**Kick-off: servo actuator for robot spot welding guns**

Builders of robot spot welding guns for car body lines want to replace air cylinders with an electric actuator that controls position and squeeze force. They choose from our catalogue and build the actuator into their own gun. We expect 400 a year. It is a premium product: reliability sells it, but cost still counts.

**Performance**
- 13 kN peak thrust, 4 kN continuous, 325 mm/s, 150 mm stroke.
- 20 million welds at full force.
- With power off it holds the gun's 8 kg moving arm. Position is known at switch-on.

**Fit to the gun**
- 78 mm frame from the nose to 20 mm ahead of the pivot axis; only services may stand outside it there.
- With the rod in: at most 440 mm long and 180 mm high, connectors included. At most 8.5 kg, since the robot carries it.
- The gun holds it by two side pivots, 25 mm in diameter and 20 mm long, with 86 mm between shoulders. They take the thrust.
- A gun plate with a 40 mm opening steadies the nose, 256 mm ahead of the pivot axis.
- The gun's clevis has an M12 x 1.25 stud and grips 19 mm flats. The linkage keeps it from turning. With the rod in, the rod's end face is 293 mm ahead of the pivot axis.

**Supply and surroundings**
- The robot controller gives 400 V three-phase with 16 A peak, a switched 24 V output, and a serial position link with 5 V supply and battery backup. Plugs are M23.
- Cooling water comes at 6 bar through 8 mm hoses.
- Spatter, dust and water jets: IP65. Lubrication must be possible without dismantling.

**Our means**
We have CNC milling and turning, gear cutting, sheet-metal work, welding, and grinding of plain diameters and faces, but not of threads. Regular suppliers do castings, forgings, extrusions, plastic and rubber mouldings, tube work, heat treatment, plating and painting. Motors, bearings, seals and electronics can be bought.

**Design reasoning**

**What a weld asks of the drive**

While the gun squeezes, 13 kN pushes the rod back into the body, and the pivots hold the body. Opening and closing only moves an 8 kg arm, but at 325 mm/s. Full force and full speed never come together.

The lead of the screw ties the two cases together. At 5 mm a turn, 325 mm/s is 65 turns a second, or 3,900 rpm. At 80% efficiency, 13 kN takes 13,000 x 0.005 / (2π x 0.8) = 12.9 N m. I allow 0.8 N m for seals and bearings, so 13.7 N m. A frameless motor of 70 x 108 mm gives 16 N m peak at 14.5 A, inside the controller's 16 A. A 10 mm lead would need 25.9 N m, and a 2.5 mm lead 7,800 rpm.

**Getting motor and screw into 78 mm**

A motor beside the screw with a belt is easy to service. But a 70 mm stator next to 68 mm thrust bearings makes 138 mm, far over the frame. A motor behind the screw keeps the frame but adds 130 mm over its end turns, and the actuator would be 530 mm long. So the motor goes round the screw.

In the usual roller screw the screw turns and a short nut travels. That nut would be 31 mm over its thread roots and about 37 mm outside. The magnets begin at 38 mm, which leaves 0.5 mm a side for both a rotor sleeve and clearance. I therefore turn the screw inside out. The nut is 197 mm long and is itself the rotor, with the magnets bonded on it. A short screw with eight rollers travels inside it and pushes the rod. The air gap is 0.5 mm.

**A roller screw without thread grinding**

Screw, rollers and nut have pitch diameters of 20.4, 5.1 and 30.6 mm. Screw and nut have four right-hand starts of 1.25 mm pitch; the rollers have one left-hand start. Screw and rollers then share a helix angle of 4.5 degrees, so the rollers do not creep along the screw. Teeth of module 0.3, 68 on the screw and 17 on each roller, keep the rollers parallel. Crowned flanks put the contact at the pitch diameter.

We cannot grind threads. Nut and screw are cut to size in pre-hardened 42CrMo4, skin hardened by induction without a bath quench to limit distortion, and lapped. The rollers are 100Cr6. Lead error will be larger than on a ground screw; how much of it the life allows has to be worked out before release. The nut's weakest loaded ring, at the relief beside the bearing seat, has 363 mm² and sees 36 MPa.

**Where 13 kN goes**

The thrust runs through rod, collar, screw and rollers into the nut, then through the locknut into a pair of 40 x 68 x 15 angular contact bearings. From there it goes into the bearing housing's shoulder and back through the housings to the pivots. The housings are pressed together, so the screws between them do not carry the weld.

One 40 degree bearing row takes the force: 0.57 x 13 = 7.4 kN against a rating of 26 kN gives (26/7.4)³ = 43 million turns. Two turns under load per weld make 40 million, but that is a guess and leaves out preload. The gun's travel under load and the rating of a single row have to be confirmed, or a stronger pair fitted.

The rod is 25 mm, chromed, and drilled 14.5 mm hollow. Its drilled part sees 40 MPa, and the flats round the clevis thread 53 MPa. The screw's ground 15 mm stud is pressed into it and cross-pinned.

Each pivot takes 6.5 kN. It is a hardened stainless trunnion with a 20 mm shank pressed into the rear housing. With 16 mm of real contact and the load 19 mm from its middle, the seat's mouth sees 20 + 145 = 165 MPa, and the press fit adds to that. Taken as a ring with a 4 mm wall, the pad gets 47 MPa more pressure and 144 MPa of hoop tension, a stress difference of 356 MPa. 6061-T6 yields at about 270 MPa. This is the body's most loaded place, with only 4 mm of pad in front of it.

**Parking, position and end stops**

A spring-applied 1.5 N m brake sits on the rear shaft. Before friction helps, it holds 1.5 x 2π / 0.005 = 1,885 N; the arm weighs 78 N. It parks the gun and cannot hold weld force. Behind it, an absolute multi-turn encoder is driven through a cross coupling with off-centre tangs, so it seats in one phase only.

A steel ring on rubber lies 2 mm beyond each end of the stroke and lands on metal after 1 mm. These stops take the drive's thrust at homing speed. They will not survive a crash at full speed. The manual must therefore have the controller's travel limits set at 0 and 150 mm before the drive first runs fast. Whether that rules out a crash is still to be asked of the gun builders; if not, the bumpers need more travel.

**Keeping spatter out and letting air through**

The rod passes a bronze scraper, a wiper and a U-cup. O-rings seal the housing joints and lip seals keep grease from the winding and brake.

The rod displaces π/4 x 2.49² x 15 = 73 cm³ a stroke. A sealed chamber would pump grease past the lips, so it breathes through the hollow rear shaft and an IP67 membrane underneath. Grease enters by a nipple on the front cap with the rod fully out; the breather is removed meanwhile.

**Heat, water and wires**

The stator is shrunk into an aluminium housing. A 10 mm copper tube runs along two channels in its underside, bedded in heat-conducting adhesive, with one U-bend at the front. This needs no drilled waterway and no water seal near the winding. At 6 bar the tube's hoop stress is 0.6 x 8 / 2 = 2.4 MPa.

Motor and brake leads meet the power receptacle in a sealed well under a plinth. The feedback receptacle sits on the encoder cover. No wire moves in service.

**Making 400 a year**

Bearing housing and stator housing share one ribbed 6063 extrusion, which brings barrel, corner ribs and tube channels in one die. The other housings differ too much for that, and 400 a year is thin for casting tools, so they are milled from 6061 and their spigots and bores turned. Steel parts are turned, then ground only at seats, journals and the rod's surface. Bearings, seals, motor, brake, encoder, receptacles and water fittings are bought.

**Assembly and service**

The stator is shrunk in first. The rotor is built up with its bearings and bearing housing, and guided in between centres because the magnets pull. The rear housing follows. Rod, screw and rollers are wound into the nut as a set, and the front cap closes over the rod. A chosen shim lets the cap nip the bearings. Brake, wiring, encoder, cover and plinth come next, then neck nut, flange and water loop. Encoder and wiring can be reached later without opening the screw.

**Check against the brief**

- Peak thrust 13 kN: met in torque (13.7 of 16 N m). The trunnion seats, loaded by press fit and thrust together, would yield by the sum above; they need more wall or a lighter press, then a static and a fatigue test.
- Continuous 4 kN: not shown yet. Moving out, the motor's 4 N m gives 4.0 kN before drag and about 3.2 kN after it; 4 kN takes 4,000 x 0.005 / (2π x 0.8) + 0.8 = 4.8 N m, but only for 150 mm. On the way back the load helps, and 4,000 x 0.005 x 0.8 / 2π - 0.8 = 1.7 N m is enough. Over both strokes the winding warms as at √((4.8² + 1.7²) / 2) = 3.6 N m. Standing still takes at most 4,000 x 0.005 / 2π = 3.2 N m, as friction helps to hold the force, but one phase may then carry √2 x 3.6 x 3.2 / 4 = 4.1 A against its rated 3.6 A. The heating is to be worked out with the motor's maker and tested; too hot, it calls for a stronger motor.
- 325 mm/s: met by the lead at 3,900 rpm, where the back-EMF is about 4 / 3.6 x 408 / √3 = 262 V, under 400 V; to be confirmed on the motor.
- Stroke: met, 150 mm plus 2 mm at each end.
- 20 million welds: not shown, as the bearings reach it only on a guess; the lapped screw's contact stress is to be calculated, and the screw is to be tested.
- Holding 8 kg and position at switch-on: met.
- 78 mm frame: met as far as 20 mm ahead of the pivot axis; only the water loop and grease nipple stand outside it there.
- Envelope: met, 400 of 440 mm long and 161 of 180 mm high.
- Mass: about 7.5 kg from the volumes of the made parts and the weights of the bought ones; inside 8.5 kg, to be weighed.
- Pivots, clevis, M23 plugs and 8 mm hoses: met in size, with trunnions of 25 x 20 mm, 86 mm between shoulders, an M12 x 1.25 thread, 19 mm flats and the rod's end face 92 + 201 = 293 mm ahead of the pivot axis. The gun must stop the rod from turning, as the rod is round.
- Nose: met. The flange's face lies 55 + 201 = 256 mm ahead of the pivot axis, and 10 mm of the 40 mm pilot stand ahead of it in the gun plate's opening. A pilot of 1 mm could be lost in the opening's chamfer.
- Supply: met, 400 V, 14.5 A peak, a 24 V brake and a 5 V serial encoder, which needs the controller's battery backup.
- Water at 6 bar: met; the fittings are rated for 10 bar.
- IP65: to be tested.
- Lubrication without dismantling: met, apart from unscrewing the breather; if buyers, once asked, refuse that, a relief valve must be added.
- Cost: not costed; made and bought parts have to be priced for 400 a year before release.

design.py (build123d, millimetres) builds the pieces and their assembly, and ends with product, the parts list, where each made piece names the folder of its shop programs. Its other words: bodies: what moves as one, the first standing still; joins: how the copies of a body hold; joints: a tree, each at 0 in the pose drawn; flexible: thin and springy; stops: copies that meet at the end of a range; couples: gears, screws, belts and cables; cables: drawn only; order: each copy with the way it comes from, and how far; show: about six seconds of the product at work; stands: false if it is held, hung or bolted down; mounted: what a wall, door or bench holds; planet: wheels on a carrier; part_of: the larger machine; yearly: how many are made in a year; spec: the ratings, loads, sizes and flows of such a product; drives: what moves each axis; tools: tool points with their payload. Part 1 of 3:

FILE: design.py
"""Servo actuator for spot welding guns, 78 mm frame: a hollow-rotor motor round an inverted planetary roller screw.

The rod leaves toward -x. A station is a place along x, counted from the seam behind the front cap.
Pieces on the main axis are built along their own z (toward the rear), with x to the far side and y up.
Half sections are lists of (radius, z) or (radius, z, corner radius).
"""
import math

from build123d import *


# ---------------------------------------------------------------- the frame
FRAME, BASIC_LENGTH, STROKE = 78, 320, 150
OVERTRAVEL = 2  # at each end, between the rated stroke and the stop
AXIS_HEIGHT = 67.5
EDGE, LEAD_IN, SEAM = 0.5, 1.0, 0.4  # the seam is the chamfer on each side of a joint between housings
SLIP, TIGHT, BEARING_FIT = 0.04, 0.08, 0.01  # taken off a pilot, added to a pressed diameter, and added under an inner ring (k5)
SNUG = 0.04  # between the parts of a bought plug
BARREL_R, RIB_IN, RIB_CHAMFER = 38.5, 27.5, 1.5
TUBE_D, TUBE_WALL, TUBE_BED = 10, 1, 0.1  # the bed is heat-conducting adhesive
CHANNEL_R = TUBE_D / 2 + TUBE_BED
CHANNEL_X, PLATEAU_HALF = RIB_IN - CHANNEL_R, RIB_IN - 2 * CHANNEL_R
CHANNEL_Y = math.sqrt((BARREL_R + CHANNEL_R) ** 2 - CHANNEL_X ** 2)
CORNER = 33.5
CORNERS = [(x, y) for x in (-CORNER, CORNER) for y in (-CORNER, CORNER)]
CORD, GROOVE_W, GROOVE_DEEP = 1.5, 2, 1.15  # every O-ring is squeezed 23% and fills 77% of its groove
PITCH = {2.5: 0.45, 3: 0.5, 4: 0.7, 6: 1, 8: 1.25}
CLEARANCE = {2.5: 2.9, 3: 3.4, 4: 4.5, 6: 6.6, 8: 9}
HEAD = {2.5: (4.5, 2), 3: (5.5, 2.5), 4: (7, 3), 6: (10, 5), 8: (13, 6)}  # ISO 4762: head and key
TAPPED = {2.5: (6.3, 7.2), 3: (6, 7), 4: (8.5, 10)}  # blind holes: thread and core depth
WASHER = {4: (4.1, 7, 1.2), 6: (6.1, 9.9, 1.6)}  # DIN 7980: bore, outside and thickness

CAP_SHOULDER = -36
BEARING_HOUSING_L, STATOR_HOUSING_L, REAR_HOUSING_L, ENCODER_HOUSING_L = 31.5, 154.5, 42, 27
STATOR_HOUSING_AT = BEARING_HOUSING_L
REAR_HOUSING_AT = STATOR_HOUSING_AT + STATOR_HOUSING_L
ENCODER_HOUSING_AT = REAR_HOUSING_AT + REAR_HOUSING_L
COVER_AT = ENCODER_HOUSING_AT + ENCODER_HOUSING_L
COVER_L = CAP_SHOULDER + BASIC_LENGTH - COVER_AT

# ---------------------------------------------------------------- the roller screw
THREAD_PITCH, STARTS, ROLLERS = 1.25, 4, 8
LEAD = THREAD_PITCH * STARTS
MODULE, ROLLER_TEETH, BACKLASH = 0.3, 17, 0.03  # the timing teeth are no finer than the finest hob
SCREW_TEETH = STARTS * ROLLER_TEETH
SCREW_PD, ROLLER_PD = MODULE * SCREW_TEETH, MODULE * ROLLER_TEETH
NUT_PD = SCREW_PD + 2 * ROLLER_PD
ORBIT_R = (SCREW_PD + ROLLER_PD) / 2
ADDENDUM, DEDENDUM = 0.2, 0.25  # a 90 degree thread, cut to size, skin hardened and lapped in place of thread grinding
CROWN_R = 3.6  # the rollers' flanks are arcs about their axis, and touch screw and nut at the pitch diameter
ROLLER_THINNING, NUT_THINNING = 0.01, 0.06  # the opposed helices take up 0.05 of the nut's, which leaves 0.03 of backlash
SCREW_RIDGE, ROLLER_RIDGE, NUT_GROOVE = THREAD_PITCH / 2, THREAD_PITCH / 2 - ROLLER_THINNING, THREAD_PITCH / 2 + NUT_THINNING  # widths at the pitch diameter
EASING = 0.03  # the thread runs this much deeper through the rollers' teeth, so that these carry no thrust
NUT_AT, NUT_L = -14, 197
SET_AT = NUT_AT + 135 * THREAD_PITCH  # the middle of the rollers with the rod drawn in
THREAD_END, GEAR_START, GEAR_END, PIVOT_END = 15, 19.5, 22.5, 25.5  # each way from that middle
ROLLER_R, ROLLER_NECK_R, PIVOT_D, PIVOT_PLAY = ROLLER_PD / 2 + ADDENDUM, 2.1, 2.5, 0.04
SCREW_R, SCREW_NECK_R, JOURNAL_D = SCREW_PD / 2 + ADDENDUM, 9.75, 18
CAGE_R, CAGE_T, CAGE_START, JOURNAL_END = 14.85, 2.7, 22.75, 25.7  # the rings float, so that the thread alone takes the thrust
CIRCLIP_T, CIRCLIP_GROOVE_D, CIRCLIP_GROOVE_W, SCREW_END = 1.2, 17, 1.3, 29  # DIN 471 18 x 1.2
CAGE_WAY_D, CAGE_WAY_R, CAGE_SINK = 3, 12, 0.25  # holes that pass grease and air, and the lead-in of the pivots' holes
STUD_D, STUD_PRESS, STUD_END = 15, 0.02, 48  # a ground stud centres the screw in the rod
STUD_R = (STUD_D + STUD_PRESS) / 2
ROLLER_HALF = [(PIVOT_D / 2 - PIVOT_PLAY / 2 - 0.3, PIVOT_END), (PIVOT_D / 2 - PIVOT_PLAY / 2, PIVOT_END - 0.3), (PIVOT_D / 2 - PIVOT_PLAY / 2, GEAR_END),
               (ROLLER_R, GEAR_END), (ROLLER_R, GEAR_START), (ROLLER_NECK_R, GEAR_START), (ROLLER_NECK_R, THREAD_END), (ROLLER_R, THREAD_END)]
SCREW_FRONT = [(STUD_R - EDGE, -STUD_END), (STUD_R, 1.5 - STUD_END), (STUD_R, -JOURNAL_END), ((JOURNAL_D - SLIP) / 2, -JOURNAL_END), ((JOURNAL_D - SLIP) / 2, -GEAR_END), (SCREW_R, -GEAR_END)]
SCREW_REAR = [(SCREW_R, GEAR_END), ((JOURNAL_D - SLIP) / 2, GEAR_END), ((JOURNAL_D - SLIP) / 2, SCREW_END - EDGE), ((JOURNAL_D - SLIP) / 2 - EDGE, SCREW_END)]
SCREW_GROOVES = [(SCREW_NECK_R, SCREW_R, -GEAR_START, -THREAD_END), (SCREW_NECK_R, SCREW_R, THREAD_END, GEAR_START)]
STUD_RELIEF = (STUD_D / 2 - 0.2, STUD_R, -JOURNAL_END - 2, -JOURNAL_END)
CAGE_OUTSIDE, CAGE_BORE = [(CAGE_R, 0), (CAGE_R, CAGE_T)], [(JOURNAL_D / 2, 0), (JOURNAL_D / 2, CAGE_T)]
CIRCLIP_GROOVE = (CIRCLIP_GROOVE_D / 2, JOURNAL_D / 2, JOURNAL_END, JOURNAL_END + CIRCLIP_GROOVE_W)

# ---------------------------------------------------------------- rod, stop collar and end stops
ROD_D, ROD_TIP, ROD_END_D, ROD_FLATS, ROD_FLAT_L = 25, -92, 22, 19, 8
ROD_THREAD, ROD_THREAD_PITCH, ROD_THREAD_L, ROD_THREAD_DRILL = 12, 1.25, 20, 24  # takes the gun's M12 x 1.25 clevis
COLLAR_AT = SET_AT - SCREW_END
COLLAR_T, COLLAR_R, COLLAR_BORE = SCREW_END - JOURNAL_END, 14.5, 15.1
PIN_D, PIN_L, PIN_BACK = 5, 24, 8  # a spring pin, so far from the inner end, locks the stud against torque and pull
ROD_L, ROD_SEAT_L = COLLAR_AT - ROD_TIP, STUD_END - SCREW_END + 3
ROD_HOLLOW_D, ROD_HOLLOW_DEEP = 14.5, 170
CHROME = 0.02
ROD_R = (ROD_D - SLIP) / 2 - CHROME
ROD_OUTSIDE = [(ROD_END_D / 2 - EDGE, 0), (ROD_END_D / 2, EDGE), (ROD_END_D / 2, 9), (ROD_R, 12), (ROD_R, ROD_L - 0.3), (ROD_R - 0.3, ROD_L)]
ROD_SEAT = [(STUD_D / 2, ROD_L - ROD_SEAT_L), (STUD_D / 2, ROD_L - EDGE), (STUD_D / 2 + EDGE, ROD_L)]
# Each stop is a steel ring on a rubber bumper; its boss lands on metal when the rubber has given 1 mm
BUMPER_T, BUMPER_GIVE, FRONT_BUMPER, REAR_BUMPER = 3, 1, (37, 31), (28, 19)  # outside and inside diameters
STOP_T, FRONT_STOP, REAR_STOP = 1.5, (38.5, 29.5, 26), (30.5, 17, 6)  # diameters of ring, boss and bore
STOP_L = STOP_T + BUMPER_T - BUMPER_GIVE
FRONT_STOP_AT, REAR_STOP_AT = COLLAR_AT - STROKE - OVERTRAVEL, SET_AT + SCREW_END + OVERTRAVEL
FRONT_BUMPER_AT, REAR_BUMPER_AT = FRONT_STOP_AT - STOP_T - BUMPER_T, REAR_STOP_AT + STOP_T

# ---------------------------------------------------------------- front cap, neck nut and flange
NOSE_AT, NOSE_D, PILOT_D, NECK_D, CONE_D = -76, 38, 40, 47, 62
PILOT_L = 10  # ahead of the flange, in the gun plate's opening
CONE_START, CONE_END, CAP_PLATE_T = -29, -22, 12.5
NECK_NUT_L, NECK_NUT_FLATS, NECK_NUT_D, NECK_THREAD, NECK_PITCH, NECK_RELIEF_L = 10, 54, 65, 42, 1, 4.7
NECK_NUT_AT, NECK_COUNTERBORE = CAP_SHOULDER - NECK_NUT_L, NECK_THREAD + 0.6
NECK_SCREW_Z, NECK_SCREW_L = 7.5, 6
FLANGE_T, FLANGE_BASE_T, FLANGE_D, FLANGE_W, FLANGE_WIDE, FLANGE_NARROW = 9, 5, 72, 56, 23, 14.5
FLANGE_AT = NECK_NUT_AT - FLANGE_T
FLANGE_SCREWS = [(-20, -20), (20, 20)]
FLANGE_STEP = 13  # where the face narrows to clear a screw head
NIPPLE_AT, NIPPLE_FLAT, NIPPLE_HOLE = -19.5, 30.5, (8, 14)  # greased with the rod right out, when the rollers' front ends stand under the nipple
NIPPLE_ROOM_D = 19  # its spot face runs into the plate, and takes a grease gun's 15 mm coupler
THRUST_BORE, THRUST_D, THRUST_W, THRUST_AT = 40, 68, 15, -4  # the first outer ring pilots the cap
SHIM_BORE, SHIM_T = 55, 0.5  # chosen at assembly, so that the cap nips the outer rings by 0.02 as its face closes
LOCKNUT_ROOM_AT, COLLAR_ROOM_R = NUT_AT - 0.5, 19.5  # the narrow gap to the nut turns the grease between the rollers, and bleeds a little to the bearings
SEAL_BORE_D, NOSE_LIP_T, NOSE_LIP_D, ROD_SEAL_W = 33, 1.5, 28, 5
WIPER_D, WIPER_PLAY = 35, 0.2  # the wiper snaps into a groove of its own, and keeps the scraper against the nose's lip
U_CUP_ROOM = 6  # the groove length of a 25 x 33 x 5 U-cup, which leaves its lips free
SCRAPER_AT, WIPER_AT, U_CUP_AT = [NOSE_AT + NOSE_LIP_T + k * ROD_SEAL_W for k in range(3)]
WIPER_GROOVE = (SEAL_BORE_D / 2, WIPER_D / 2, WIPER_AT - WIPER_PLAY, U_CUP_AT)
CARRIER_AT = U_CUP_AT + U_CUP_ROOM
CARRIER_L, CARRIER_RIM_T, CARRIER_RIM_D, BUSH_D, BUSH_L = FRONT_BUMPER_AT - CARRIER_AT, 2, 38, 28, 20
CAP_OUTSIDE = [(NOSE_D / 2 - 1, NOSE_AT), (NOSE_D / 2, NOSE_AT + 1), (NOSE_D / 2, FLANGE_AT - PILOT_L - 1), ((PILOT_D - SLIP) / 2, FLANGE_AT - PILOT_L), ((PILOT_D - SLIP) / 2, NECK_NUT_AT),
               (NECK_THREAD / 2, NECK_NUT_AT + 1), (NECK_THREAD / 2, CAP_SHOULDER), (NECK_D / 2, CAP_SHOULDER), (NECK_D / 2, CONE_START), (CONE_D / 2, CONE_END),
               (CONE_D / 2, -CAP_PLATE_T, 1.5), (CONE_D / 2 + 2, -CAP_PLATE_T)]
NECK_RELIEF = (PILOT_D / 2, NECK_THREAD / 2, CAP_SHOULDER - NECK_RELIEF_L, CAP_SHOULDER)
CAP_GROOVE = (35.25, 35.25 + GROOVE_W, -GROOVE_DEEP, 0)
CAP_SEAT = [(SHIM_BORE / 2, THRUST_AT - SHIM_T), (THRUST_D / 2, THRUST_AT - SHIM_T), (THRUST_D / 2, -EDGE), (THRUST_D / 2 + 0.3, 0)]
CAP_BORE = [(NOSE_LIP_D / 2, NOSE_AT), (NOSE_LIP_D / 2, NOSE_AT + NOSE_LIP_T), (SEAL_BORE_D / 2, NOSE_AT + NOSE_LIP_T), (SEAL_BORE_D / 2, FRONT_BUMPER_AT - CARRIER_RIM_T - EDGE),
            (SEAL_BORE_D / 2 + EDGE, FRONT_BUMPER_AT - CARRIER_RIM_T), (COLLAR_ROOM_R, FRONT_BUMPER_AT - CARRIER_RIM_T), (COLLAR_ROOM_R, LOCKNUT_ROOM_AT),
            (SHIM_BORE / 2, LOCKNUT_ROOM_AT, 1.5), (SHIM_BORE / 2, 0)]
CARRIER_PILOT_R, CARRIER_PRESS_R = (SEAL_BORE_D - SLIP) / 2, (SEAL_BORE_D + TIGHT) / 2  # pressed only behind the bush, which keeps its bore
CARRIER_OUTSIDE = [(CARRIER_PILOT_R - EDGE, 0), (CARRIER_PILOT_R, 1.5), (CARRIER_PILOT_R, BUSH_L), (CARRIER_PRESS_R, BUSH_L + 1), (CARRIER_PRESS_R, CARRIER_L - CARRIER_RIM_T),
                   (CARRIER_RIM_D / 2, CARRIER_L - CARRIER_RIM_T), (CARRIER_RIM_D / 2, CARRIER_L)]
CARRIER_BORE = [(BUSH_D / 2 + EDGE, 0), (BUSH_D / 2, EDGE), (BUSH_D / 2, BUSH_L), (13, BUSH_L), (13, CARRIER_L)]

# ---------------------------------------------------------------- bearing housing and stator housing, insides
THRUST_END = THRUST_AT + 2 * THRUST_W
NUT_SEAL = (45, 55, 7)
NUT_SEAL_AT = THRUST_END + 1
MID_SPIGOT_D, MID_SPIGOT_L = 72, 8
MID_SPIGOT_END = BEARING_HOUSING_L + MID_SPIGOT_L
MID_SPIGOT = [((MID_SPIGOT_D - SLIP) / 2, BEARING_HOUSING_L), ((MID_SPIGOT_D - SLIP) / 2, MID_SPIGOT_END - LEAD_IN), ((MID_SPIGOT_D - SLIP) / 2 - EDGE, MID_SPIGOT_END)]
MID_GROOVE = (MID_SPIGOT_D / 2 - GROOVE_DEEP, MID_SPIGOT_D / 2, 35, 35 + GROOVE_W)
BEARING_HOUSING_BORE = [(THRUST_D / 2 + 0.3, 0), (THRUST_D / 2, EDGE), (THRUST_D / 2, THRUST_END), (30.5, THRUST_END), (NUT_SEAL[1] / 2, NUT_SEAL_AT),
                        (NUT_SEAL[1] / 2, NUT_SEAL_AT + NUT_SEAL[2]), (24, NUT_SEAL_AT + NUT_SEAL[2]), (24, MID_SPIGOT_END)]
STATOR_D, STATOR_BORE, STACK_L, STACK_AT, END_TURN_L, SLOTS, POLES = 70, 45, 108, 54, 11, 12, 10
STATOR_SHRINK = 0.1  # shrunk in; 80 K of warming takes back 0.065
END_TURN_IN, END_TURN_OUT, END_TURN_ROOM_R = 23, 31, 34  # the potted end turns stand 3 mm off the housing
STATOR_SEAT = STACK_AT - STATOR_HOUSING_AT
STATOR_HOUSING_FRONT = [(MID_SPIGOT_D / 2 + EDGE, 0), (MID_SPIGOT_D / 2, LEAD_IN), (MID_SPIGOT_D / 2, MID_SPIGOT_L + EDGE), (END_TURN_ROOM_R, MID_SPIGOT_L + EDGE), (END_TURN_ROOM_R, STATOR_SEAT)]
STATOR_HOUSING_REAR = [(END_TURN_ROOM_R, STATOR_SEAT), (STATOR_D / 2, STATOR_SEAT), (STATOR_D / 2, STATOR_HOUSING_L - LEAD_IN), (STATOR_D / 2 + EDGE, STATOR_HOUSING_L)]
CORNER_THREAD_L, CORNER_DRILL_L = 17, 20

# ---------------------------------------------------------------- rotor
MAGNET_BORE, MAGNET_D, MAGNET_GLUE = 38, 44, 0.1  # the glue's room comes off the ground seat
NUT_PILOT_D, NUT_PILOT_PLAY, NUT_PILOT_L = 37, 0.02, 7.5  # a ground pilot centres the rear shaft, and the thread behind it only draws it home
NUT_TAIL_D, NUT_TAIL_PITCH, NUT_TAIL_L = 36, 1, 12
NUT_NECK_D, NUT_FLATS, NUT_FLAT_AT, NUT_FLAT_L = 43, 41, 40 - NUT_AT, 12  # a spanner holds the nut here while locknut and rear shaft are tightened
LOCKNUT_D, LOCKNUT_PITCH, LOCKNUT_L, LOCKNUT_SLOT_W, LOCKNUT_SLOT_DEEP = 52, 1.5, THRUST_AT - NUT_AT, 6, 2.5
LOCK_SCREW_L, LOCK_TIP_D, LOCK_TIP_L, LOCK_TIP_OUT = 5, 1.9, 1.9, 0.9  # an M4 set screw with a brass tip
LOCKNUT_OUTSIDE = [(LOCKNUT_D / 2, 0), (LOCKNUT_D / 2, LOCKNUT_L - 2), (LOCKNUT_D / 2 - 2, LOCKNUT_L)]
NUT_SEAT, NUT_SHOULDER, NUT_TRACK_END, NUT_MAGNET_SEAT = THRUST_AT - NUT_AT, THRUST_END - NUT_AT, THRUST_END + 10 - NUT_AT, STACK_AT - NUT_AT
NUT_TAIL, NUT_PILOT = NUT_L - NUT_TAIL_L, NUT_L - NUT_TAIL_L - NUT_PILOT_L
NUT_SEAT_R, NUT_BODY_R, NUT_PILOT_R = (THRUST_BORE + BEARING_FIT) / 2, (MAGNET_BORE - MAGNET_GLUE) / 2, (NUT_PILOT_D - NUT_PILOT_PLAY) / 2
NUT_MOUTH = [(NUT_PD / 2 - ADDENDUM + LEAD_IN, 0), (NUT_PD / 2 - ADDENDUM, LEAD_IN)]  # takes off the thread's feather edges, and leads the rollers in
NUT_FRONT = [(THRUST_BORE / 2 - 1, 0), (THRUST_BORE / 2, 1), (THRUST_BORE / 2, NUT_SEAT), (NUT_SEAT_R, NUT_SEAT), (NUT_SEAT_R, NUT_SHOULDER, EDGE),
             (NUT_SEAL[0] / 2 - EDGE, NUT_SHOULDER), (NUT_SEAL[0] / 2, NUT_SHOULDER + 1.5), (NUT_SEAL[0] / 2, NUT_TRACK_END)]
NUT_REAR = [(NUT_SEAL[0] / 2, NUT_TRACK_END), (NUT_NECK_D / 2, NUT_TRACK_END + 1), (NUT_NECK_D / 2, NUT_MAGNET_SEAT), (NUT_BODY_R, NUT_MAGNET_SEAT), (NUT_BODY_R, NUT_PILOT - EDGE),
            (NUT_PILOT_R, NUT_PILOT), (NUT_PILOT_R, NUT_TAIL - LEAD_IN), (NUT_TAIL_D / 2, NUT_TAIL), (NUT_TAIL_D / 2, NUT_L - 0.7), (NUT_TAIL_D / 2 - 0.7, NUT_L)]
NUT_RELIEFS = [(THRUST_BORE / 2 - 1.1, NUT_SEAT_R, NUT_SEAT - 2.5, NUT_SEAT + 0.5), (NUT_TAIL_D / 2 - 0.75, NUT_TAIL_D / 2, NUT_TAIL, NUT_TAIL + 2)]
SHAFT_AT = NUT_AT + NUT_PILOT + EDGE
CUP_D, CUP_BORE, CUP_SEAT, CUP_FLOOR = 42, 31, NUT_AT + NUT_L - SHAFT_AT, REAR_BUMPER_AT + BUMPER_T - SHAFT_AT
CUP_THREAD_END, CUP_FLATS, CUP_FLAT_AT = CUP_SEAT - 3, 36, CUP_SEAT + 2.5
REAR_BEARING, SHAFT_SEAL = (15, 28, 7), (15, 24, 5)
REAR_BEARING_Z, GALLERY_Z, GALLERY_L, BRAKE_Z = 8, 21, 4, 30  # in the rear housing; a lip seal on each side shuts the gallery off from motor and brake
SHAFT_SHOULDER = REAR_HOUSING_AT + REAR_BEARING_Z - SHAFT_AT
HUB_D, HUB_L, HUB_Z = 12, 12, REAR_HOUSING_AT + BRAKE_Z + 1 - SHAFT_AT
HUB_R, HUB_CLIP_T = (HUB_D - SLIP) / 2, 1  # DIN 471 12 x 1
HUB_GROOVE = (11.5 / 2, HUB_D / 2, HUB_Z + HUB_L, HUB_Z + HUB_L + 1.1)
KEY_W, KEY_L, KEY_DEEP = 4, 10, 2.5  # DIN 6885 A 4 x 4 x 10
TANG_AT, TANG_W, TANG_H, TANG_OFF = 242, 4, 3, 1.5  # both tangs stand off centre, so that the encoder seats in one phase only
SHAFT_L = TANG_AT + TANG_H - SHAFT_AT
VENT_WAY_D, CROSS_HOLE_D, VENT_Z = 6, 3, GALLERY_Z + GALLERY_L / 2  # the screw's chamber breathes through the shaft into the gallery
CROSS_HOLE_Z = REAR_HOUSING_AT + VENT_Z - SHAFT_AT
VENT_WAY_L = CROSS_HOLE_Z + 2
SHAFT_SEAT_R, SHAFT_TRACK_R, SHAFT_SEAT_END = (REAR_BEARING[0] + BEARING_FIT) / 2, (SHAFT_SEAL[0] - SLIP) / 2, SHAFT_SHOULDER + REAR_BEARING[2] + EDGE  # the bearing slips over the seal track
SHAFT_OUTSIDE = [(CUP_D / 2, 0), (CUP_D / 2, SHAFT_SHOULDER - 2), (CUP_D / 2 - 1, SHAFT_SHOULDER - 1), (9, SHAFT_SHOULDER - 1), (9, SHAFT_SHOULDER), (SHAFT_SEAT_R, SHAFT_SHOULDER),
                 (SHAFT_SEAT_R, SHAFT_SEAT_END), (SHAFT_TRACK_R, SHAFT_SEAT_END), (SHAFT_TRACK_R, HUB_Z - 1.5), (SHAFT_TRACK_R - EDGE, HUB_Z), (HUB_R, HUB_Z), (HUB_R, SHAFT_L - EDGE), (HUB_R - EDGE, SHAFT_L)]
SHAFT_BORE = [(NUT_PILOT_D / 2 + EDGE, 0), (NUT_PILOT_D / 2, EDGE), (NUT_PILOT_D / 2, NUT_PILOT_L), (NUT_TAIL_D / 2, NUT_PILOT_L + EDGE), (NUT_TAIL_D / 2, CUP_SEAT),
              (CUP_BORE / 2, CUP_SEAT), (CUP_BORE / 2, CUP_FLOOR - 1), (CUP_BORE / 2 - 1, CUP_FLOOR)]
CUP_RELIEF = (NUT_TAIL_D / 2, NUT_TAIL_D / 2 + 0.3, CUP_THREAD_END, CUP_SEAT)
COUPLING_D, COUPLING_L, COUPLING_PLAY, COUPLING_FLOAT = 16, 8, 0.04, 0.5  # it floats each way, as the warm rotor grows

# ---------------------------------------------------------------- rear housing, trunnions, plinth
LUG_T, DECK_HALF, DECK_Y, WAIST_Y, POCKET_R = 11, 27, 44, 28, 5
PAD_X, PAD_HALF, PAD_CHAMFER, PAD_BAR_Z, PAD_R, PAD_BEVEL, PAD_BLEND = 43, 14.5, 5, 28, 6, 2, 1
REAR_SPIGOT_L, BRAKE_POCKET_D, END_SPIGOT_D, END_SPIGOT_L, MOUTH_L = 6, 62, 66, 4, 0.9
REAR_SPIGOT = [((STATOR_D - SLIP) / 2 - EDGE, -REAR_SPIGOT_L), ((STATOR_D - SLIP) / 2, LEAD_IN - REAR_SPIGOT_L), ((STATOR_D - SLIP) / 2, 0)]
REAR_GROOVE = (STATOR_D / 2 - GROOVE_DEEP, STATOR_D / 2, -4, -4 + GROOVE_W)
ROTOR_ROOM_R, GALLERY_R, SEAL_SEAT_Z = CUP_D / 2 + 1, 10, GALLERY_Z - SHAFT_SEAL[2]
REAR_HOUSING_FRONT = [(ROTOR_ROOM_R + EDGE, -REAR_SPIGOT_L), (ROTOR_ROOM_R, EDGE - REAR_SPIGOT_L), (ROTOR_ROOM_R, REAR_BEARING_Z, 2), (REAR_BEARING[1] / 2 + EDGE, REAR_BEARING_Z),
                      (REAR_BEARING[1] / 2, REAR_BEARING_Z + EDGE), (REAR_BEARING[1] / 2, SEAL_SEAT_Z - EDGE), (SHAFT_SEAL[1] / 2 + EDGE, SEAL_SEAT_Z - EDGE), (SHAFT_SEAL[1] / 2, SEAL_SEAT_Z),
                      (SHAFT_SEAL[1] / 2, GALLERY_Z), (GALLERY_R, GALLERY_Z), (GALLERY_R, GALLERY_Z + GALLERY_L)]
REAR_HOUSING_REAR = [(GALLERY_R, GALLERY_Z + GALLERY_L), (SHAFT_SEAL[1] / 2, GALLERY_Z + GALLERY_L), (SHAFT_SEAL[1] / 2, BRAKE_Z - EDGE), (SHAFT_SEAL[1] / 2 + EDGE, BRAKE_Z), (BRAKE_POCKET_D / 2, BRAKE_Z),
                     (BRAKE_POCKET_D / 2, REAR_HOUSING_L - END_SPIGOT_L - EDGE), (END_SPIGOT_D / 2, REAR_HOUSING_L - END_SPIGOT_L - EDGE),
                     (END_SPIGOT_D / 2, REAR_HOUSING_L - MOUTH_L), (END_SPIGOT_D / 2 + EDGE, REAR_HOUSING_L)]
BEARING_RING_GROOVE = (REAR_BEARING[1] / 2, REAR_BEARING[1] / 2 + GROOVE_DEEP, 10.5, 10.5 + GROOVE_W)
TRUNNION_Z, TRUNNION_D, TRUNNION_L, TRUNNION_BORE, TRUNNION_BORE_L = 15, 25, 20, 18, 16
TRUNNION_LAND_D, TRUNNION_SINK = 26, 0.5  # its shoulder bears on a spot face
TRUNNION_HOLE_D, TRUNNION_HOLE_SINK, TRUNNION_HOLE_Z = 4, 5, 12.5
SHANK_D, SHANK_PRESS, SHANK_L, SHANK_VENT_D = 20, 0.05, 18, 4  # a long pressed shank takes the thrust and its moment, and leaves 4 mm of wall toward the front
DIMPLE_D, DIMPLE_DEEP, DIMPLE_Z, TRUNNION_SCREW_L = 5, 0.3, -5.5, 16  # a set screw from the rear face keeps the shank from creeping
TRUNNION_AT, TRUNNION_TOP = PAD_X - TRUNNION_SINK, TRUNNION_SINK + TRUNNION_L
TRUNNION_R, SHANK_R = (TRUNNION_D - SLIP / 2) / 2, (SHANK_D + SHANK_PRESS) / 2
TRUNNION_OUTSIDE = [(SHANK_R - EDGE, -SHANK_L), (SHANK_R, 1.5 - SHANK_L), (SHANK_R, 0, EDGE), (TRUNNION_R, 0), (TRUNNION_R, TRUNNION_TOP - EDGE), (TRUNNION_R - EDGE, TRUNNION_TOP)]
TRUNNION_INSIDE = [(TRUNNION_BORE / 2 + EDGE, TRUNNION_TOP), (TRUNNION_BORE / 2, TRUNNION_TOP - EDGE), (TRUNNION_BORE / 2, TRUNNION_TOP - TRUNNION_BORE_L, 0.6), (SHANK_VENT_D / 2, TRUNNION_TOP - TRUNNION_BORE_L)]
TRUNNION_SEAT = [(SHANK_D / 2, -SHANK_L - EDGE), (SHANK_D / 2, -EDGE), (SHANK_D / 2 + EDGE, 0), (TRUNNION_LAND_D / 2, 0), (TRUNNION_LAND_D / 2, TRUNNION_SINK)]
TRUNNION_SCREWS = [(side * (TRUNNION_AT + DIMPLE_Z), 0) for side in (-1, 1)]
WELL, WELL_R, WELL_SWEEP, WELL_FLOOR = (-22, 14, 5.5, 33), 5, 16, 24  # the wiring well: x, x, z, z; one corner sweeps round a screw
WELL_SEAL = 2.3  # from the well to the middle of its O-ring
LEAD_SLOT, LEAD_SLOT_Y, LEAD_SLOT_END = (20, 7), 28, 8  # the stator's leads and plug pass straight through the wall that keeps them off the rotor
MOTOR_PLUG, BRAKE_PLUG = (12, 5.2, 19), (5.5, 3.6, 14)  # width, height and mated length
MOTOR_PLUG_AT, BRAKE_PLUG_AT = (-3.5, 6.5), (6, 26)  # x, z of the end where the leads of stator and brake enter
EARTH_SCREW, EARTH_HOLE, EARTH_PALM_T, EARTH_LUG_L, EARTH_BARREL_D = (-14, 12), (7.2, 8.3), 0.8, 12, 3.2  # x, z on the well's floor, which is left bare
BREATHER_D, BREATHER_PITCH, BREATHER_L, PORT_THREAD = 12, 1.5, 8, (10.5, 13)  # underneath; it is taken out while greasing, and lets the old grease go
PORT_D, PORT_DEEP = 3, DECK_Y - GALLERY_R + 1
BRAKE_D, BRAKE_L, BRAKE_BORE, BRAKE_SCREW_R, BRAKE_HUB_FLATS, BRAKE_HUB_PLAY = 54, 25, 23, 23, 19, 0.1
BRAKE_SCREWS = [(x * BRAKE_SCREW_R / math.sqrt(2), y * BRAKE_SCREW_R / math.sqrt(2)) for x in (-1, 1) for y in (-1, 1)]
PLINTH_L, PLINTH_T, PLINTH_LEDGE, PLINTH_NOTCH, PLINTH_R, PLINTH_CHAMFER = 38, 10, 5, 9.5, 2, 0.5
PLINTH_SCREWS = [(4.5, 22), (33.5, -22), (23, 21)]  # along, across; the last is sunk
POWER_PLUG, SIGNAL_PLUG = (14, -14), (13, 22)  # along, across; on plinth and cover
PLUG_HOLE_D, PLUG_SCREW = 16, 9.9  # M23 receptacle: flange 25, screws on a 19.8 square
PLUG_HOLE_ROUND = 1  # the edge that the power leads pass
PLUG_FLANGE, PLUG_FLANGE_T, PLUG_HEIGHT, PLUG_BARREL_D, PLUG_BARREL_END, PLUG_MOUTH, PLUG_NECK = 25, 2.5, 26, 26, 23.5, 40, 12.8
PLUG_GROOVE = (8.75, 8.75 + GROOVE_W, 0, GROOVE_DEEP)
PLUG_SCREWS = [(x, y) for x in (-PLUG_SCREW, PLUG_SCREW) for y in (-PLUG_SCREW, PLUG_SCREW)]

# ---------------------------------------------------------------- encoder housing and cover
BOX_CHAMFER, NOTCH_W, NOTCH_FLOOR, NOTCH_R = 7, 12, 18, 4
BOX_SCREW_OUT, BOX_SCREW_SIDE = 37, 23
HOUSING_SCREWS = [(-BOX_SCREW_OUT, BOX_SCREW_SIDE), (BOX_SCREW_SIDE, BOX_SCREW_OUT), (BOX_SCREW_OUT, -BOX_SCREW_SIDE), (-BOX_SCREW_SIDE, -BOX_SCREW_OUT)]
COVER_SCREWS = [(x, -y) for x, y in HOUSING_SCREWS]
SLANT_Y, SLANT_ANGLE = 21.5, 30
ENCODER_WALL_Z, ENCODER_SEAT_Z, ENCODER_PILOT_D, ENCODER_D, ENCODER_L = 17.5, 22, 24, 44, 23
ENCODER_SCREW_R, ENCODER_SCREW_ANGLES = 25.5, (0, 200)  # uneven, so that the case goes on one way only
ENCODER_SCREWS = [(ENCODER_SCREW_R * math.cos(math.radians(a)), ENCODER_SCREW_R * math.sin(math.radians(a))) for a in ENCODER_SCREW_ANGLES]
ENCODER_SOCKET, THERMISTOR_SOCKET = (0, 13, 13, 5), (11.5, 11, 4, 2.5)  # x, y, width, height
WIRE_HOLE, WIRE_HOLE_D, GROMMET_D, GROMMET_T, GROMMET_ROOM_D = (10.5, 23.3), 6, 9, 1.5, 11  # the thermistor plug passes once the grommet is out
END_ROOM_R, COVER_WALL = 30.3, 3
END_SPIGOT = [((END_SPIGOT_D - SLIP) / 2 - EDGE, -END_SPIGOT_L), ((END_SPIGOT_D - SLIP) / 2, EDGE - END_SPIGOT_L), ((END_SPIGOT_D - SLIP) / 2, 0)]
END_GROOVE = (END_SPIGOT_D / 2 - GROOVE_DEEP, END_SPIGOT_D / 2, -0.6 - GROOVE_W, -0.6)
ENCODER_HOUSING_FRONT = [(END_ROOM_R, -END_SPIGOT_L), (END_ROOM_R, ENCODER_WALL_Z), (ENCODER_PILOT_D / 2, ENCODER_WALL_Z), (ENCODER_PILOT_D / 2, ENCODER_SEAT_Z - EDGE)]
ENCODER_HOUSING_REAR = [(ENCODER_PILOT_D / 2, ENCODER_SEAT_Z - EDGE), (ENCODER_PILOT_D / 2 + EDGE, ENCODER_SEAT_Z), (END_SPIGOT_D / 2, ENCODER_SEAT_Z),
                        (END_SPIGOT_D / 2, ENCODER_HOUSING_L - MOUTH_L), (END_SPIGOT_D / 2 + EDGE, ENCODER_HOUSING_L)]
COVER_ROOM = [(END_ROOM_R, -END_SPIGOT_L), (END_ROOM_R, COVER_L - COVER_WALL)]
SIGNAL_HOLE_DEEP = 30

# ---------------------------------------------------------------- water loop
PLATE_AT, PLATE_L, PLATE_W, PLATE_T, PLATE_R = 61, 78, 57, 5, 4
PLATE_SCREWS = [(s, y) for s in (9, PLATE_L / 2, PLATE_L - 9) for y in (-14, 14)]
PLATE_THREAD_L, PLATE_DRILL_L, PLATE_SINK = 4.75, 5.5, (6, 3)
BEND_R, DIP_ANGLE, DIP_AT = 15, 14, PLATE_AT
DIP_STRAIGHT = 1.5 * TUBE_D  # room for the bender's clamp
DROP_ANGLE, DROP_AT, PORT_DOWN, TUBE_END = 45, 140, 57.5, 192
DROP_STRAIGHT = (PORT_DOWN - CHANNEL_Y - 2 * BEND_R * (1 - math.cos(math.radians(DROP_ANGLE)))) / math.sin(math.radians(DROP_ANGLE))
TAIL_STRAIGHT = TUBE_END - DROP_AT - 2 * BEND_R * math.sin(math.radians(DROP_ANGLE)) - DROP_STRAIGHT * math.cos(math.radians(DROP_ANGLE))
ADAPTER_L, ADAPTER_SOCKET, ADAPTER_NECK_D, ADAPTER_FLATS, ADAPTER_HEX_L, BRAZE_GAP = 21.5, 8, 13, 17, 11, 0.1
ADAPTER_AT = TUBE_END - ADAPTER_SOCKET
G14_D, G14_PITCH, G14_L = 13.16, 1.337, 7  # ISO 228 G1/4
ADAPTER_THREAD_L, ADAPTER_DRILL_L = 9, 11.2
ADAPTER_OUTSIDE = [(ADAPTER_NECK_D / 2 - EDGE, 0), (ADAPTER_NECK_D / 2, EDGE), (ADAPTER_NECK_D / 2, ADAPTER_SOCKET), (ADAPTER_FLATS / 2, ADAPTER_SOCKET), (ADAPTER_FLATS / 2 + 1.5, ADAPTER_SOCKET + 1),
                   (ADAPTER_FLATS / 2 + 1.5, ADAPTER_SOCKET + ADAPTER_HEX_L - 1), (ADAPTER_FLATS / 2 - 0.2, ADAPTER_SOCKET + ADAPTER_HEX_L), (ADAPTER_FLATS / 2 - 0.2, ADAPTER_L)]
ADAPTER_WAY_D = TUBE_D - 2 * TUBE_WALL

UP, DOWN = (Align.CENTER, Align.CENTER, Align.MIN), (Align.CENTER, Align.CENTER, Align.MAX)


# ================================================================ sketches and features that the pieces share
def outline(points):
    """A face through (x, y) or (x, y, corner radius)."""
    points = [p for p, q in zip(points, [points[-1], *points]) if p[:2] != q[:2]]
    with BuildSketch() as sketch:
        area = sum(p[0] * q[1] - p[1] * q[0] for p, q in zip(points, [*points[1:], points[0]]))
        Polygon(*[p[:2] for p in (points if area > 0 else points[::-1])], align=None)
        for x, y, radius in [p for p in points if len(p) == 3]:
            fillet(sketch.vertices().sort_by_distance((x, y, 0))[0], radius)
    return sketch.sketch


def section(points):
    """A closed half section, to be revolved about z."""
    return Plane.XZ * outline(points)


def filled(points):
    """A half section that is closed along the axis."""
    return section([(0, points[0][1]), *points, (0, points[-1][1])])


def band(r0, r1, z0, z1):
    """The half section of a ring or a groove."""
    return section([(r0, z0), (r1, z0), (r1, z1), (r0, z1)])


def drilled(d, depth, point=140):
    """A drilled hole, from z = 0 down to depth, with the drill's point below."""
    tip = d / 2 / math.tan(math.radians(point / 2))
    return Solid.revolve(section([(0, 0), (d / 2, 0), (d / 2, -depth), (0, -depth - tip)]).face(), 360, Axis.Z)


def tapped(d, thread, depth, pitch=None, point=140):
    """A blind tapped hole from z = 0 down: the thread at its major diameter, the core drilled to depth."""
    return drilled(d - (pitch or PITCH[d]), depth, point) + Solid.make_cylinder(d / 2, thread, Plane.XY.offset(-thread))


def countersink(d):
    """A cone of 90 degrees, from diameter d at z = 0 down."""
    return Solid.make_cone(0, d / 2, d / 2, Plane.XY.offset(-d / 2))


def end_edges(part, *ends):
    """The edges round a prism's front (0) and rear (-1) faces."""
    return [edge for end in ends for edge in part.edges().group_by(Axis.Z)[end]]


def facing(origin, way):
    """The place of a hole or a screw whose head looks along way."""
    return Plane(origin=origin, z_dir=way).location


def ribbed_profile(half, corner, plateaus):
    """The body's section: a barrel with four corner ribs, and with a flat top and bottom between tube channels."""
    touch = BARREL_R / (BARREL_R + CHANNEL_R)
    with BuildSketch() as sketch:
        with BuildLine():
            side = (CHANNEL_Y * touch, CHANNEL_X * touch)
            RadiusArc((BARREL_R, 0), side, -BARREL_R)
            RadiusArc(side, (CHANNEL_Y, RIB_IN), CHANNEL_R)
            Polyline((CHANNEL_Y, RIB_IN), (half, RIB_IN), (half, half - corner), (half - corner, half), (RIB_IN, half), (RIB_IN, CHANNEL_Y))
            if plateaus:
                ThreePointArc((RIB_IN, CHANNEL_Y), (CHANNEL_X, CHANNEL_Y - CHANNEL_R), (PLATEAU_HALF, CHANNEL_Y))
                Polyline((PLATEAU_HALF, CHANNEL_Y), (PLATEAU_HALF, FRAME / 2), (0, FRAME / 2), (0, 0), (BARREL_R, 0))
            else:
                RadiusArc((RIB_IN, CHANNEL_Y), side[::-1], CHANNEL_R)
                RadiusArc(side[::-1], (0, BARREL_R), -BARREL_R)
                Polyline((0, BARREL_R), (0, 0), (BARREL_R, 0))
        make_face()
        mirror(about=Plane.YZ)
        mirror(about=Plane.XZ)
    return sketch.sketch


def cap_profile():
    return ribbed_profile(FRAME / 2, LEAD_IN, False)


def housing_profile():
    return ribbed_profile(BARREL_R, RIB_CHAMFER, True)


def four_ways(quarter):
    """A quarter outline, mirrored about both axes."""
    half = [*quarter, *[(-p[0], *p[1:]) for p in quarter[::-1]]]
    return outline([*half, *[(p[0], -p[1], *p[2:]) for p in half[::-1]]])


def box_profile():
    return four_ways([(PAD_X, DECK_Y - BOX_CHAMFER), (PAD_X - BOX_CHAMFER, DECK_Y)])


def notches(screws):
    """Recesses for screw heads, open to the nearest side."""
    with BuildSketch() as sketch:
        for x, y in screws:
            out = (math.copysign(NOTCH_W / 2, x), 0) if abs(x) > abs(y) else (0, math.copysign(NOTCH_W / 2, y))
            with Locations((x + out[0], y + out[1])):
                RectangleRounded(NOTCH_W + 2 * abs(out[0]), NOTCH_W + 2 * abs(out[1]), NOTCH_R)
    return sketch.sketch


def thread_core(pitch_r, r_in, r_out, ridge, starts, z0, z1, crown=0, left=False):
    """A threaded cylinder that reaches past z0 and z1; a ridge passes +x at z = 0. Its flanks are straight, or arcs of radius crown."""
    lead = THREAD_PITCH * starts
    first = math.floor(z0 / lead) - 2
    turns = math.ceil(z1 / lead) + 1 - first

    def half_width(r):
        centre = crown / math.sqrt(2)
        return ridge / 2 + (math.sqrt(crown ** 2 - (r - pitch_r + centre) ** 2) - centre if crown else pitch_r - r)

    down = [(r, half_width(r)) for r in ((r_out, pitch_r, r_in) if crown else (r_out, r_in))]
    up = [(r, THREAD_PITCH - z) for r, z in down[::-1]]
    tooth = [[(r_out, -half_width(r_out)), down[0]], down, [down[-1], up[0]], up]
    rails = [[Edge.make_helix(lead, lead, r, center=(0, 0, first * lead + k * THREAD_PITCH + z), lefthand=left) for r, z in side] for k in range(starts) for side in tooth]
    one_turn = [Shell.make_loft([Wire([rail]) for rail in side]).face() if side[2:] else Face.make_surface_from_curves(*side) for side in rails]
    form = [face.edges().sort_by(SortBy.LENGTH)[:2].sort_by(Axis.Z)[0] for face in one_turn]
    low, high = rails[0][0] @ 0, rails[0][0] @ 1
    axis = Edge.make_line((0, 0, low.Z), (0, 0, high.Z))
    ends = [Face.make_surface_from_curves(rails[0][0], axis), Face(Wire([Edge.make_line(axis @ 0, low), *form, Edge.make_line(high, axis @ 1), axis]))]
    return Solid(Shell([*[Pos(Z=k * lead) * f for k in range(turns) for f in one_turn], *ends, *[Pos(Z=turns * lead) * f for f in ends]]))


def gear_profile(teeth, tip_r):
    """Involute teeth of 20 degrees, with a tooth on +x."""
    pitch_r = MODULE * teeth / 2
    base_r, root_r = pitch_r * math.cos(math.radians(20)), pitch_r - 1.25 * MODULE

    def involute(r):
        angle = math.acos(min(base_r / r, 1))
        return math.tan(angle) - angle

    def point(k, side, r):
        angle = 2 * math.pi * k / teeth + side * ((math.pi * MODULE / 2 - BACKLASH) / (2 * pitch_r) + involute(pitch_r) - involute(r))
        return r * math.cos(angle), r * math.sin(angle)

    edges = []
    for k in range(teeth):
        edges += [Edge.make_three_point_arc(*[point(k, -1, r) for r in (root_r, pitch_r, tip_r)]), Edge.make_line(point(k, -1, tip_r), point(k, 1, tip_r)),
                  Edge.make_three_point_arc(*[point(k, 1, r) for r in (tip_r, pitch_r, root_r)]), Edge.make_line(point(k, 1, root_r), point(k + 1, -1, root_r))]
    return Face(Wire(edges))


# ================================================================ made pieces: the fixed body
def make_front_cap():
    with BuildPart() as cap:
        extrude(cap_profile(), amount=CAP_PLATE_T, dir=(0, 0, -1))
        chamfer(end_edges(cap, -1), SEAM)
        revolve(filled([*CAP_OUTSIDE, (CAP_OUTSIDE[-1][0], 0)]), Axis.Z)
        for cut in (filled(CAP_BORE), filled(CAP_SEAT), band(*NECK_RELIEF), band(*CAP_GROOVE), band(*WIPER_GROOVE)):
            revolve(cut, Axis.Z, mode=Mode.SUBTRACT)
        with Locations(*CORNERS):
            Cylinder(CLEARANCE[6] / 2, CAP_PLATE_T, align=DOWN, mode=Mode.SUBTRACT)
        with Locations(facing((-NIPPLE_FLAT, 0, NIPPLE_AT), (-1, 0, 0))):
            add(tapped(6, *NIPPLE_HOLE), mode=Mode.SUBTRACT)  # DIN 71412 nipple, M6
            Cylinder(NIPPLE_ROOM_D / 2, FRAME / 2 - NIPPLE_FLAT, align=UP, mode=Mode.SUBTRACT)
    return cap.part


def neck_nut_profile():
    with BuildSketch() as sketch:
        Circle(NECK_NUT_D / 2)
        Rectangle(NECK_NUT_FLATS, NECK_NUT_FLATS, mode=Mode.INTERSECT)
    return sketch.sketch


def make_neck_nut():
    with BuildPart() as nut:
        extrude(neck_nut_profile(), amount=NECK_NUT_L)
        Cylinder(NECK_THREAD / 2, NECK_NUT_L, align=UP, mode=Mode.SUBTRACT)
        revolve(band(0, NECK_COUNTERBORE / 2, NECK_NUT_L - NECK_RELIEF_L, NECK_NUT_L), Axis.Z, mode=Mode.SUBTRACT)
        with Locations(*FLANGE_SCREWS):
            Cylinder(4 / 2, NECK_NUT_L, align=UP, mode=Mode.SUBTRACT)
        with Locations((0, 0, NECK_SCREW_Z)), PolarLocations(0, 2, angular_range=180):
            Cylinder(3 / 2, NECK_NUT_D, rotation=(0, 90, 0), mode=Mode.SUBTRACT)
    return nut.part


def flange_profile():
    with BuildSketch() as sketch:
        Circle(FLANGE_D / 2)
        Rectangle(FLANGE_W, FLANGE_D + 2, mode=Mode.INTERSECT)
    return sketch.sketch


def flange_face():
    """The raised mounting face, cut back at the two screw heads."""
    half = [(-FLANGE_WIDE, FLANGE_D), (-FLANGE_WIDE, -FLANGE_STEP + 3), (-FLANGE_NARROW - 3, -FLANGE_STEP - 1), (-FLANGE_NARROW, -FLANGE_STEP - 4, 6), (-FLANGE_NARROW, -FLANGE_D)]
    return outline([*half, *[(-p[0], -p[1], *p[2:]) for p in half]])

def make_flange():
    with BuildPart() as flange:
        extrude(flange_profile(), amount=FLANGE_T)
        extrude(flange_profile() - flange_face(), amount=FLANGE_T - FLANGE_BASE_T, mode=Mode.SUBTRACT)
        Cylinder(PILOT_D / 2, FLANGE_T, align=UP, mode=Mode.SUBTRACT)
        with Locations(*FLANGE_SCREWS):
            Cylinder(CLEARANCE[4] / 2, FLANGE_T, align=UP, mode=Mode.SUBTRACT)
    return flange.part


def make_bush_carrier():
    with BuildPart() as carrier:
        revolve(section(CARRIER_OUTSIDE + CARRIER_BORE[::-1]), Axis.Z)
    return carrier.part


def make_bearing_housing():
    with BuildPart() as housing:
        extrude(housing_profile(), amount=BEARING_HOUSING_L)
        chamfer(end_edges(housing, 0, -1), SEAM)
        revolve(filled(MID_SPIGOT), Axis.Z)
        for cut in (filled(BEARING_HOUSING_BORE), band(*MID_GROOVE)):
            revolve(cut, Axis.Z, mode=Mode.SUBTRACT)
        with Locations(*CORNERS):
            Cylinder(CLEARANCE[6] / 2, BEARING_HOUSING_L, align=UP, mode=Mode.SUBTRACT)
    return housing.part


def make_stator_housing():
    with BuildPart() as housing:
        extrude(housing_profile(), amount=STATOR_HOUSING_L)
        chamfer(end_edges(housing, 0, -1), SEAM)
        revolve(filled(STATOR_HOUSING_FRONT + STATOR_HOUSING_REAR), Axis.Z, mode=Mode.SUBTRACT)
        with Locations(*[facing((x, y, z), (0, 0, way)) for x, y in CORNERS for z, way in ((0, -1), (STATOR_HOUSING_L, 1))]):
            add(tapped(6, CORNER_THREAD_L, CORNER_DRILL_L), mode=Mode.SUBTRACT)
        with Locations(*[facing((x, -FRAME / 2, PLATE_AT - STATOR_HOUSING_AT + s), (0, -1, 0)) for s, x in PLATE_SCREWS]):
            add(tapped(3, PLATE_THREAD_L, PLATE_DRILL_L, point=180), mode=Mode.SUBTRACT)
    return housing.part


LUG_QUARTER = [(FRAME / 2, FRAME / 2 - RIB_CHAMFER), (FRAME / 2 - RIB_CHAMFER, FRAME / 2), (DECK_HALF, FRAME / 2, 4), (DECK_HALF, DECK_Y)]
WAIST_QUARTER = [(FRAME / 2, WAIST_Y), (DECK_HALF, WAIST_Y, POCKET_R), (DECK_HALF, DECK_Y)]
PAD_HALF_OUTLINE = [(1, PAD_HALF - PAD_CHAMFER), (1 + PAD_CHAMFER, PAD_HALF), (PAD_BAR_Z, PAD_HALF, PAD_R)]  # z, y
PAD_QUARTER = [(PAD_X, WAIST_Y - PAD_BEVEL), (PAD_X - PAD_BEVEL, WAIST_Y)]


def well_profile(out=0):
    """The well's outline, or a line so far outside it."""
    x0, x1, z0, z1 = WELL
    return outline([(x0 - out, z0 - out, WELL_R + out), (x1 + out, z0 - out, WELL_R + out), (x1 + out, z1 + out, WELL_R + out), (x0 - out, z1 + out, WELL_SWEEP + out)])


def pad_field():
    """What is milled away round a pad, seen from the side; it reaches out past the housing."""
    reach = 14
    return outline([(-reach, -WAIST_Y - reach), (PAD_BAR_Z, -WAIST_Y - reach), *[(p[0], -p[1], *p[2:]) for p in PAD_HALF_OUTLINE[::-1]], *PAD_HALF_OUTLINE, (PAD_BAR_Z, WAIST_Y + reach), (-reach, WAIST_Y + reach)])


def lead_slot():
    with BuildSketch() as sketch:
        with Locations((0, LEAD_SLOT_Y)):
            SlotOverall(*LEAD_SLOT)
    return sketch.sketch


def make_rear_housing():
    with BuildPart() as field:
        extrude(Plane((FRAME / 2, 0, 0), (0, 0, 1), (-1, 0, 0)) * pad_field(), amount=PAD_X - FRAME / 2 + 1, dir=(1, 0, 0))
        fillet(field.edges().group_by(Axis.X)[0], PAD_BLEND)
        mirror(about=Plane.YZ)
    with BuildPart() as housing:
        extrude(four_ways(PAD_QUARTER), amount=REAR_HOUSING_L)
        add(field.part, mode=Mode.SUBTRACT)
        extrude(four_ways(LUG_QUARTER), amount=LUG_T)
        extrude(four_ways(WAIST_QUARTER), amount=REAR_HOUSING_L)
        revolve(filled(REAR_SPIGOT), Axis.Z)
        for cut in (filled(REAR_HOUSING_FRONT + REAR_HOUSING_REAR), band(*REAR_GROOVE), band(*BEARING_RING_GROOVE)):
            revolve(cut, Axis.Z, mode=Mode.SUBTRACT)
        extrude(Plane.XZ.offset(-DECK_Y) * well_profile(), amount=DECK_Y - WELL_FLOOR, mode=Mode.SUBTRACT)
        extrude(Plane.XZ.offset(-DECK_Y) * (well_profile(WELL_SEAL + GROOVE_W / 2) - well_profile(WELL_SEAL - GROOVE_W / 2)), amount=GROOVE_DEEP, mode=Mode.SUBTRACT)
        extrude(Plane.XY.offset(-REAR_SPIGOT_L) * lead_slot(), amount=REAR_SPIGOT_L + LEAD_SLOT_END, mode=Mode.SUBTRACT)
        with Locations(*CORNERS):
            Cylinder(CLEARANCE[6] / 2, LUG_T, align=UP, mode=Mode.SUBTRACT)
        with Locations(*[facing((side * TRUNNION_AT, 0, TRUNNION_Z), (side, 0, 0)) for side in (-1, 1)]):
            add(Solid.revolve(filled(TRUNNION_SEAT).face(), 360, Axis.Z), mode=Mode.SUBTRACT)
        with Locations(*[(x, y, TRUNNION_Z) for x, y in TRUNNION_SCREWS]):
            Cylinder(4 / 2, REAR_HOUSING_L - TRUNNION_Z, align=UP, mode=Mode.SUBTRACT)
        with Locations(*[(x, y, REAR_HOUSING_L) for x, y in HOUSING_SCREWS], *[facing((x, DECK_Y, z), (0, 1, 0)) for z, x in PLINTH_SCREWS]):
            add(tapped(4, *TAPPED[4]), mode=Mode.SUBTRACT)
        with Locations(*[(x, y, BRAKE_Z) for x, y in BRAKE_SCREWS]):
            add(tapped(3, *TAPPED[3]), mode=Mode.SUBTRACT)
        with Locations(facing((EARTH_SCREW[0], WELL_FLOOR, EARTH_SCREW[1]), (0, 1, 0))):
            add(tapped(4, *EARTH_HOLE, point=180), mode=Mode.SUBTRACT)
        with Locations(facing((0, -DECK_Y, VENT_Z), (0, -1, 0))):
            add(tapped(BREATHER_D, *PORT_THREAD, BREATHER_PITCH), mode=Mode.SUBTRACT)
            add(drilled(PORT_D, PORT_DEEP), mode=Mode.SUBTRACT)
    return housing.part


def make_trunnion():
    """z = 0 is its shoulder; the dimple faces +x."""
    with BuildPart() as pin:
        revolve(section([(SHANK_VENT_D / 2, -SHANK_L), *TRUNNION_OUTSIDE, *TRUNNION_INSIDE]), Axis.Z)
        with Locations(*[facing((side * TRUNNION_R, 0, TRUNNION_HOLE_Z), (side, 0, 0)) for side in (-1, 1)]):
            Cylinder(TRUNNION_HOLE_D / 2, TRUNNION_R, align=DOWN, mode=Mode.SUBTRACT)
            add(countersink(TRUNNION_HOLE_SINK), mode=Mode.SUBTRACT)
        with Locations(facing((SHANK_R, 0, DIMPLE_Z), (1, 0, 0))):
            add(drilled(DIMPLE_D, DIMPLE_DEEP, point=118), mode=Mode.SUBTRACT)
    return pin.part


def plinth_profile():
    return outline([(0, -DECK_HALF, PLINTH_R), (PLINTH_L, -DECK_HALF, PLINTH_R), (PLINTH_L, DECK_HALF, PLINTH_R), (0, DECK_HALF, PLINTH_R)])


def plinth_notches():
    with BuildSketch() as sketch:
        with Locations((0, DECK_HALF), (PLINTH_L, -DECK_HALF)):
            RectangleRounded(2 * PLINTH_NOTCH, 2 * PLINTH_NOTCH + 1, NOTCH_R)
    return sketch.sketch


def make_plinth():
    """Lies as in the product, on z = 0, with its front at x = 0."""
    with BuildPart() as plinth:
        extrude(plinth_profile(), amount=PLINTH_T)
        chamfer(end_edges(plinth, -1), PLINTH_CHAMFER)
        extrude(Plane.XY.offset(PLINTH_LEDGE) * plinth_notches(), amount=PLINTH_T, mode=Mode.SUBTRACT)
        with Locations(*PLINTH_SCREWS):
            Cylinder(CLEARANCE[4] / 2, PLINTH_T, align=UP, mode=Mode.SUBTRACT)
        with Locations((*PLINTH_SCREWS[2], PLINTH_LEDGE)):
            Cylinder(8 / 2, PLINTH_T, align=UP, mode=Mode.SUBTRACT)
        with Locations((*POWER_PLUG, PLINTH_T)):
            Cylinder(PLUG_HOLE_D / 2, PLINTH_T, align=DOWN, mode=Mode.SUBTRACT)
            with Locations(*PLUG_SCREWS):
                add(tapped(2.5, *TAPPED[2.5]), mode=Mode.SUBTRACT)
        fillet(plinth.edges().filter_by(GeomType.CIRCLE).group_by(Axis.Z)[0].sort_by(SortBy.RADIUS)[-1], PLUG_HOLE_ROUND)
    return plinth.part


def make_encoder_housing():
    with BuildPart() as housing:
        extrude(box_profile(), amount=ENCODER_HOUSING_L)
        chamfer(end_edges(housing, -1), SEAM)
        revolve(filled(END_SPIGOT), Axis.Z)
        for cut in (filled(ENCODER_HOUSING_FRONT + ENCODER_HOUSING_REAR), band(*END_GROOVE)):
            revolve(cut, Axis.Z, mode=Mode.SUBTRACT)
        extrude(Plane.XY.offset(NOTCH_FLOOR) * notches(HOUSING_SCREWS), amount=ENCODER_HOUSING_L, mode=Mode.SUBTRACT)
        with Locations(*HOUSING_SCREWS):
            Cylinder(CLEARANCE[4] / 2, NOTCH_FLOOR, align=UP, mode=Mode.SUBTRACT)
        with Locations(*[(x, y, ENCODER_HOUSING_L) for x, y in COVER_SCREWS]):
            add(tapped(4, *TAPPED[4]), mode=Mode.SUBTRACT)
        for d, places in ((3, ENCODER_SCREWS), (WIRE_HOLE_D, [WIRE_HOLE])):
            with Locations(*[(x, y, ENCODER_WALL_Z) for x, y in places]):
                Cylinder(d / 2, ENCODER_SEAT_Z - ENCODER_WALL_Z, align=UP, mode=Mode.SUBTRACT)
        with Locations((*WIRE_HOLE, ENCODER_WALL_Z + GROMMET_T)):
            Cylinder(GROMMET_ROOM_D / 2, ENCODER_SEAT_Z - ENCODER_WALL_Z, align=UP, mode=Mode.SUBTRACT)
    return housing.part
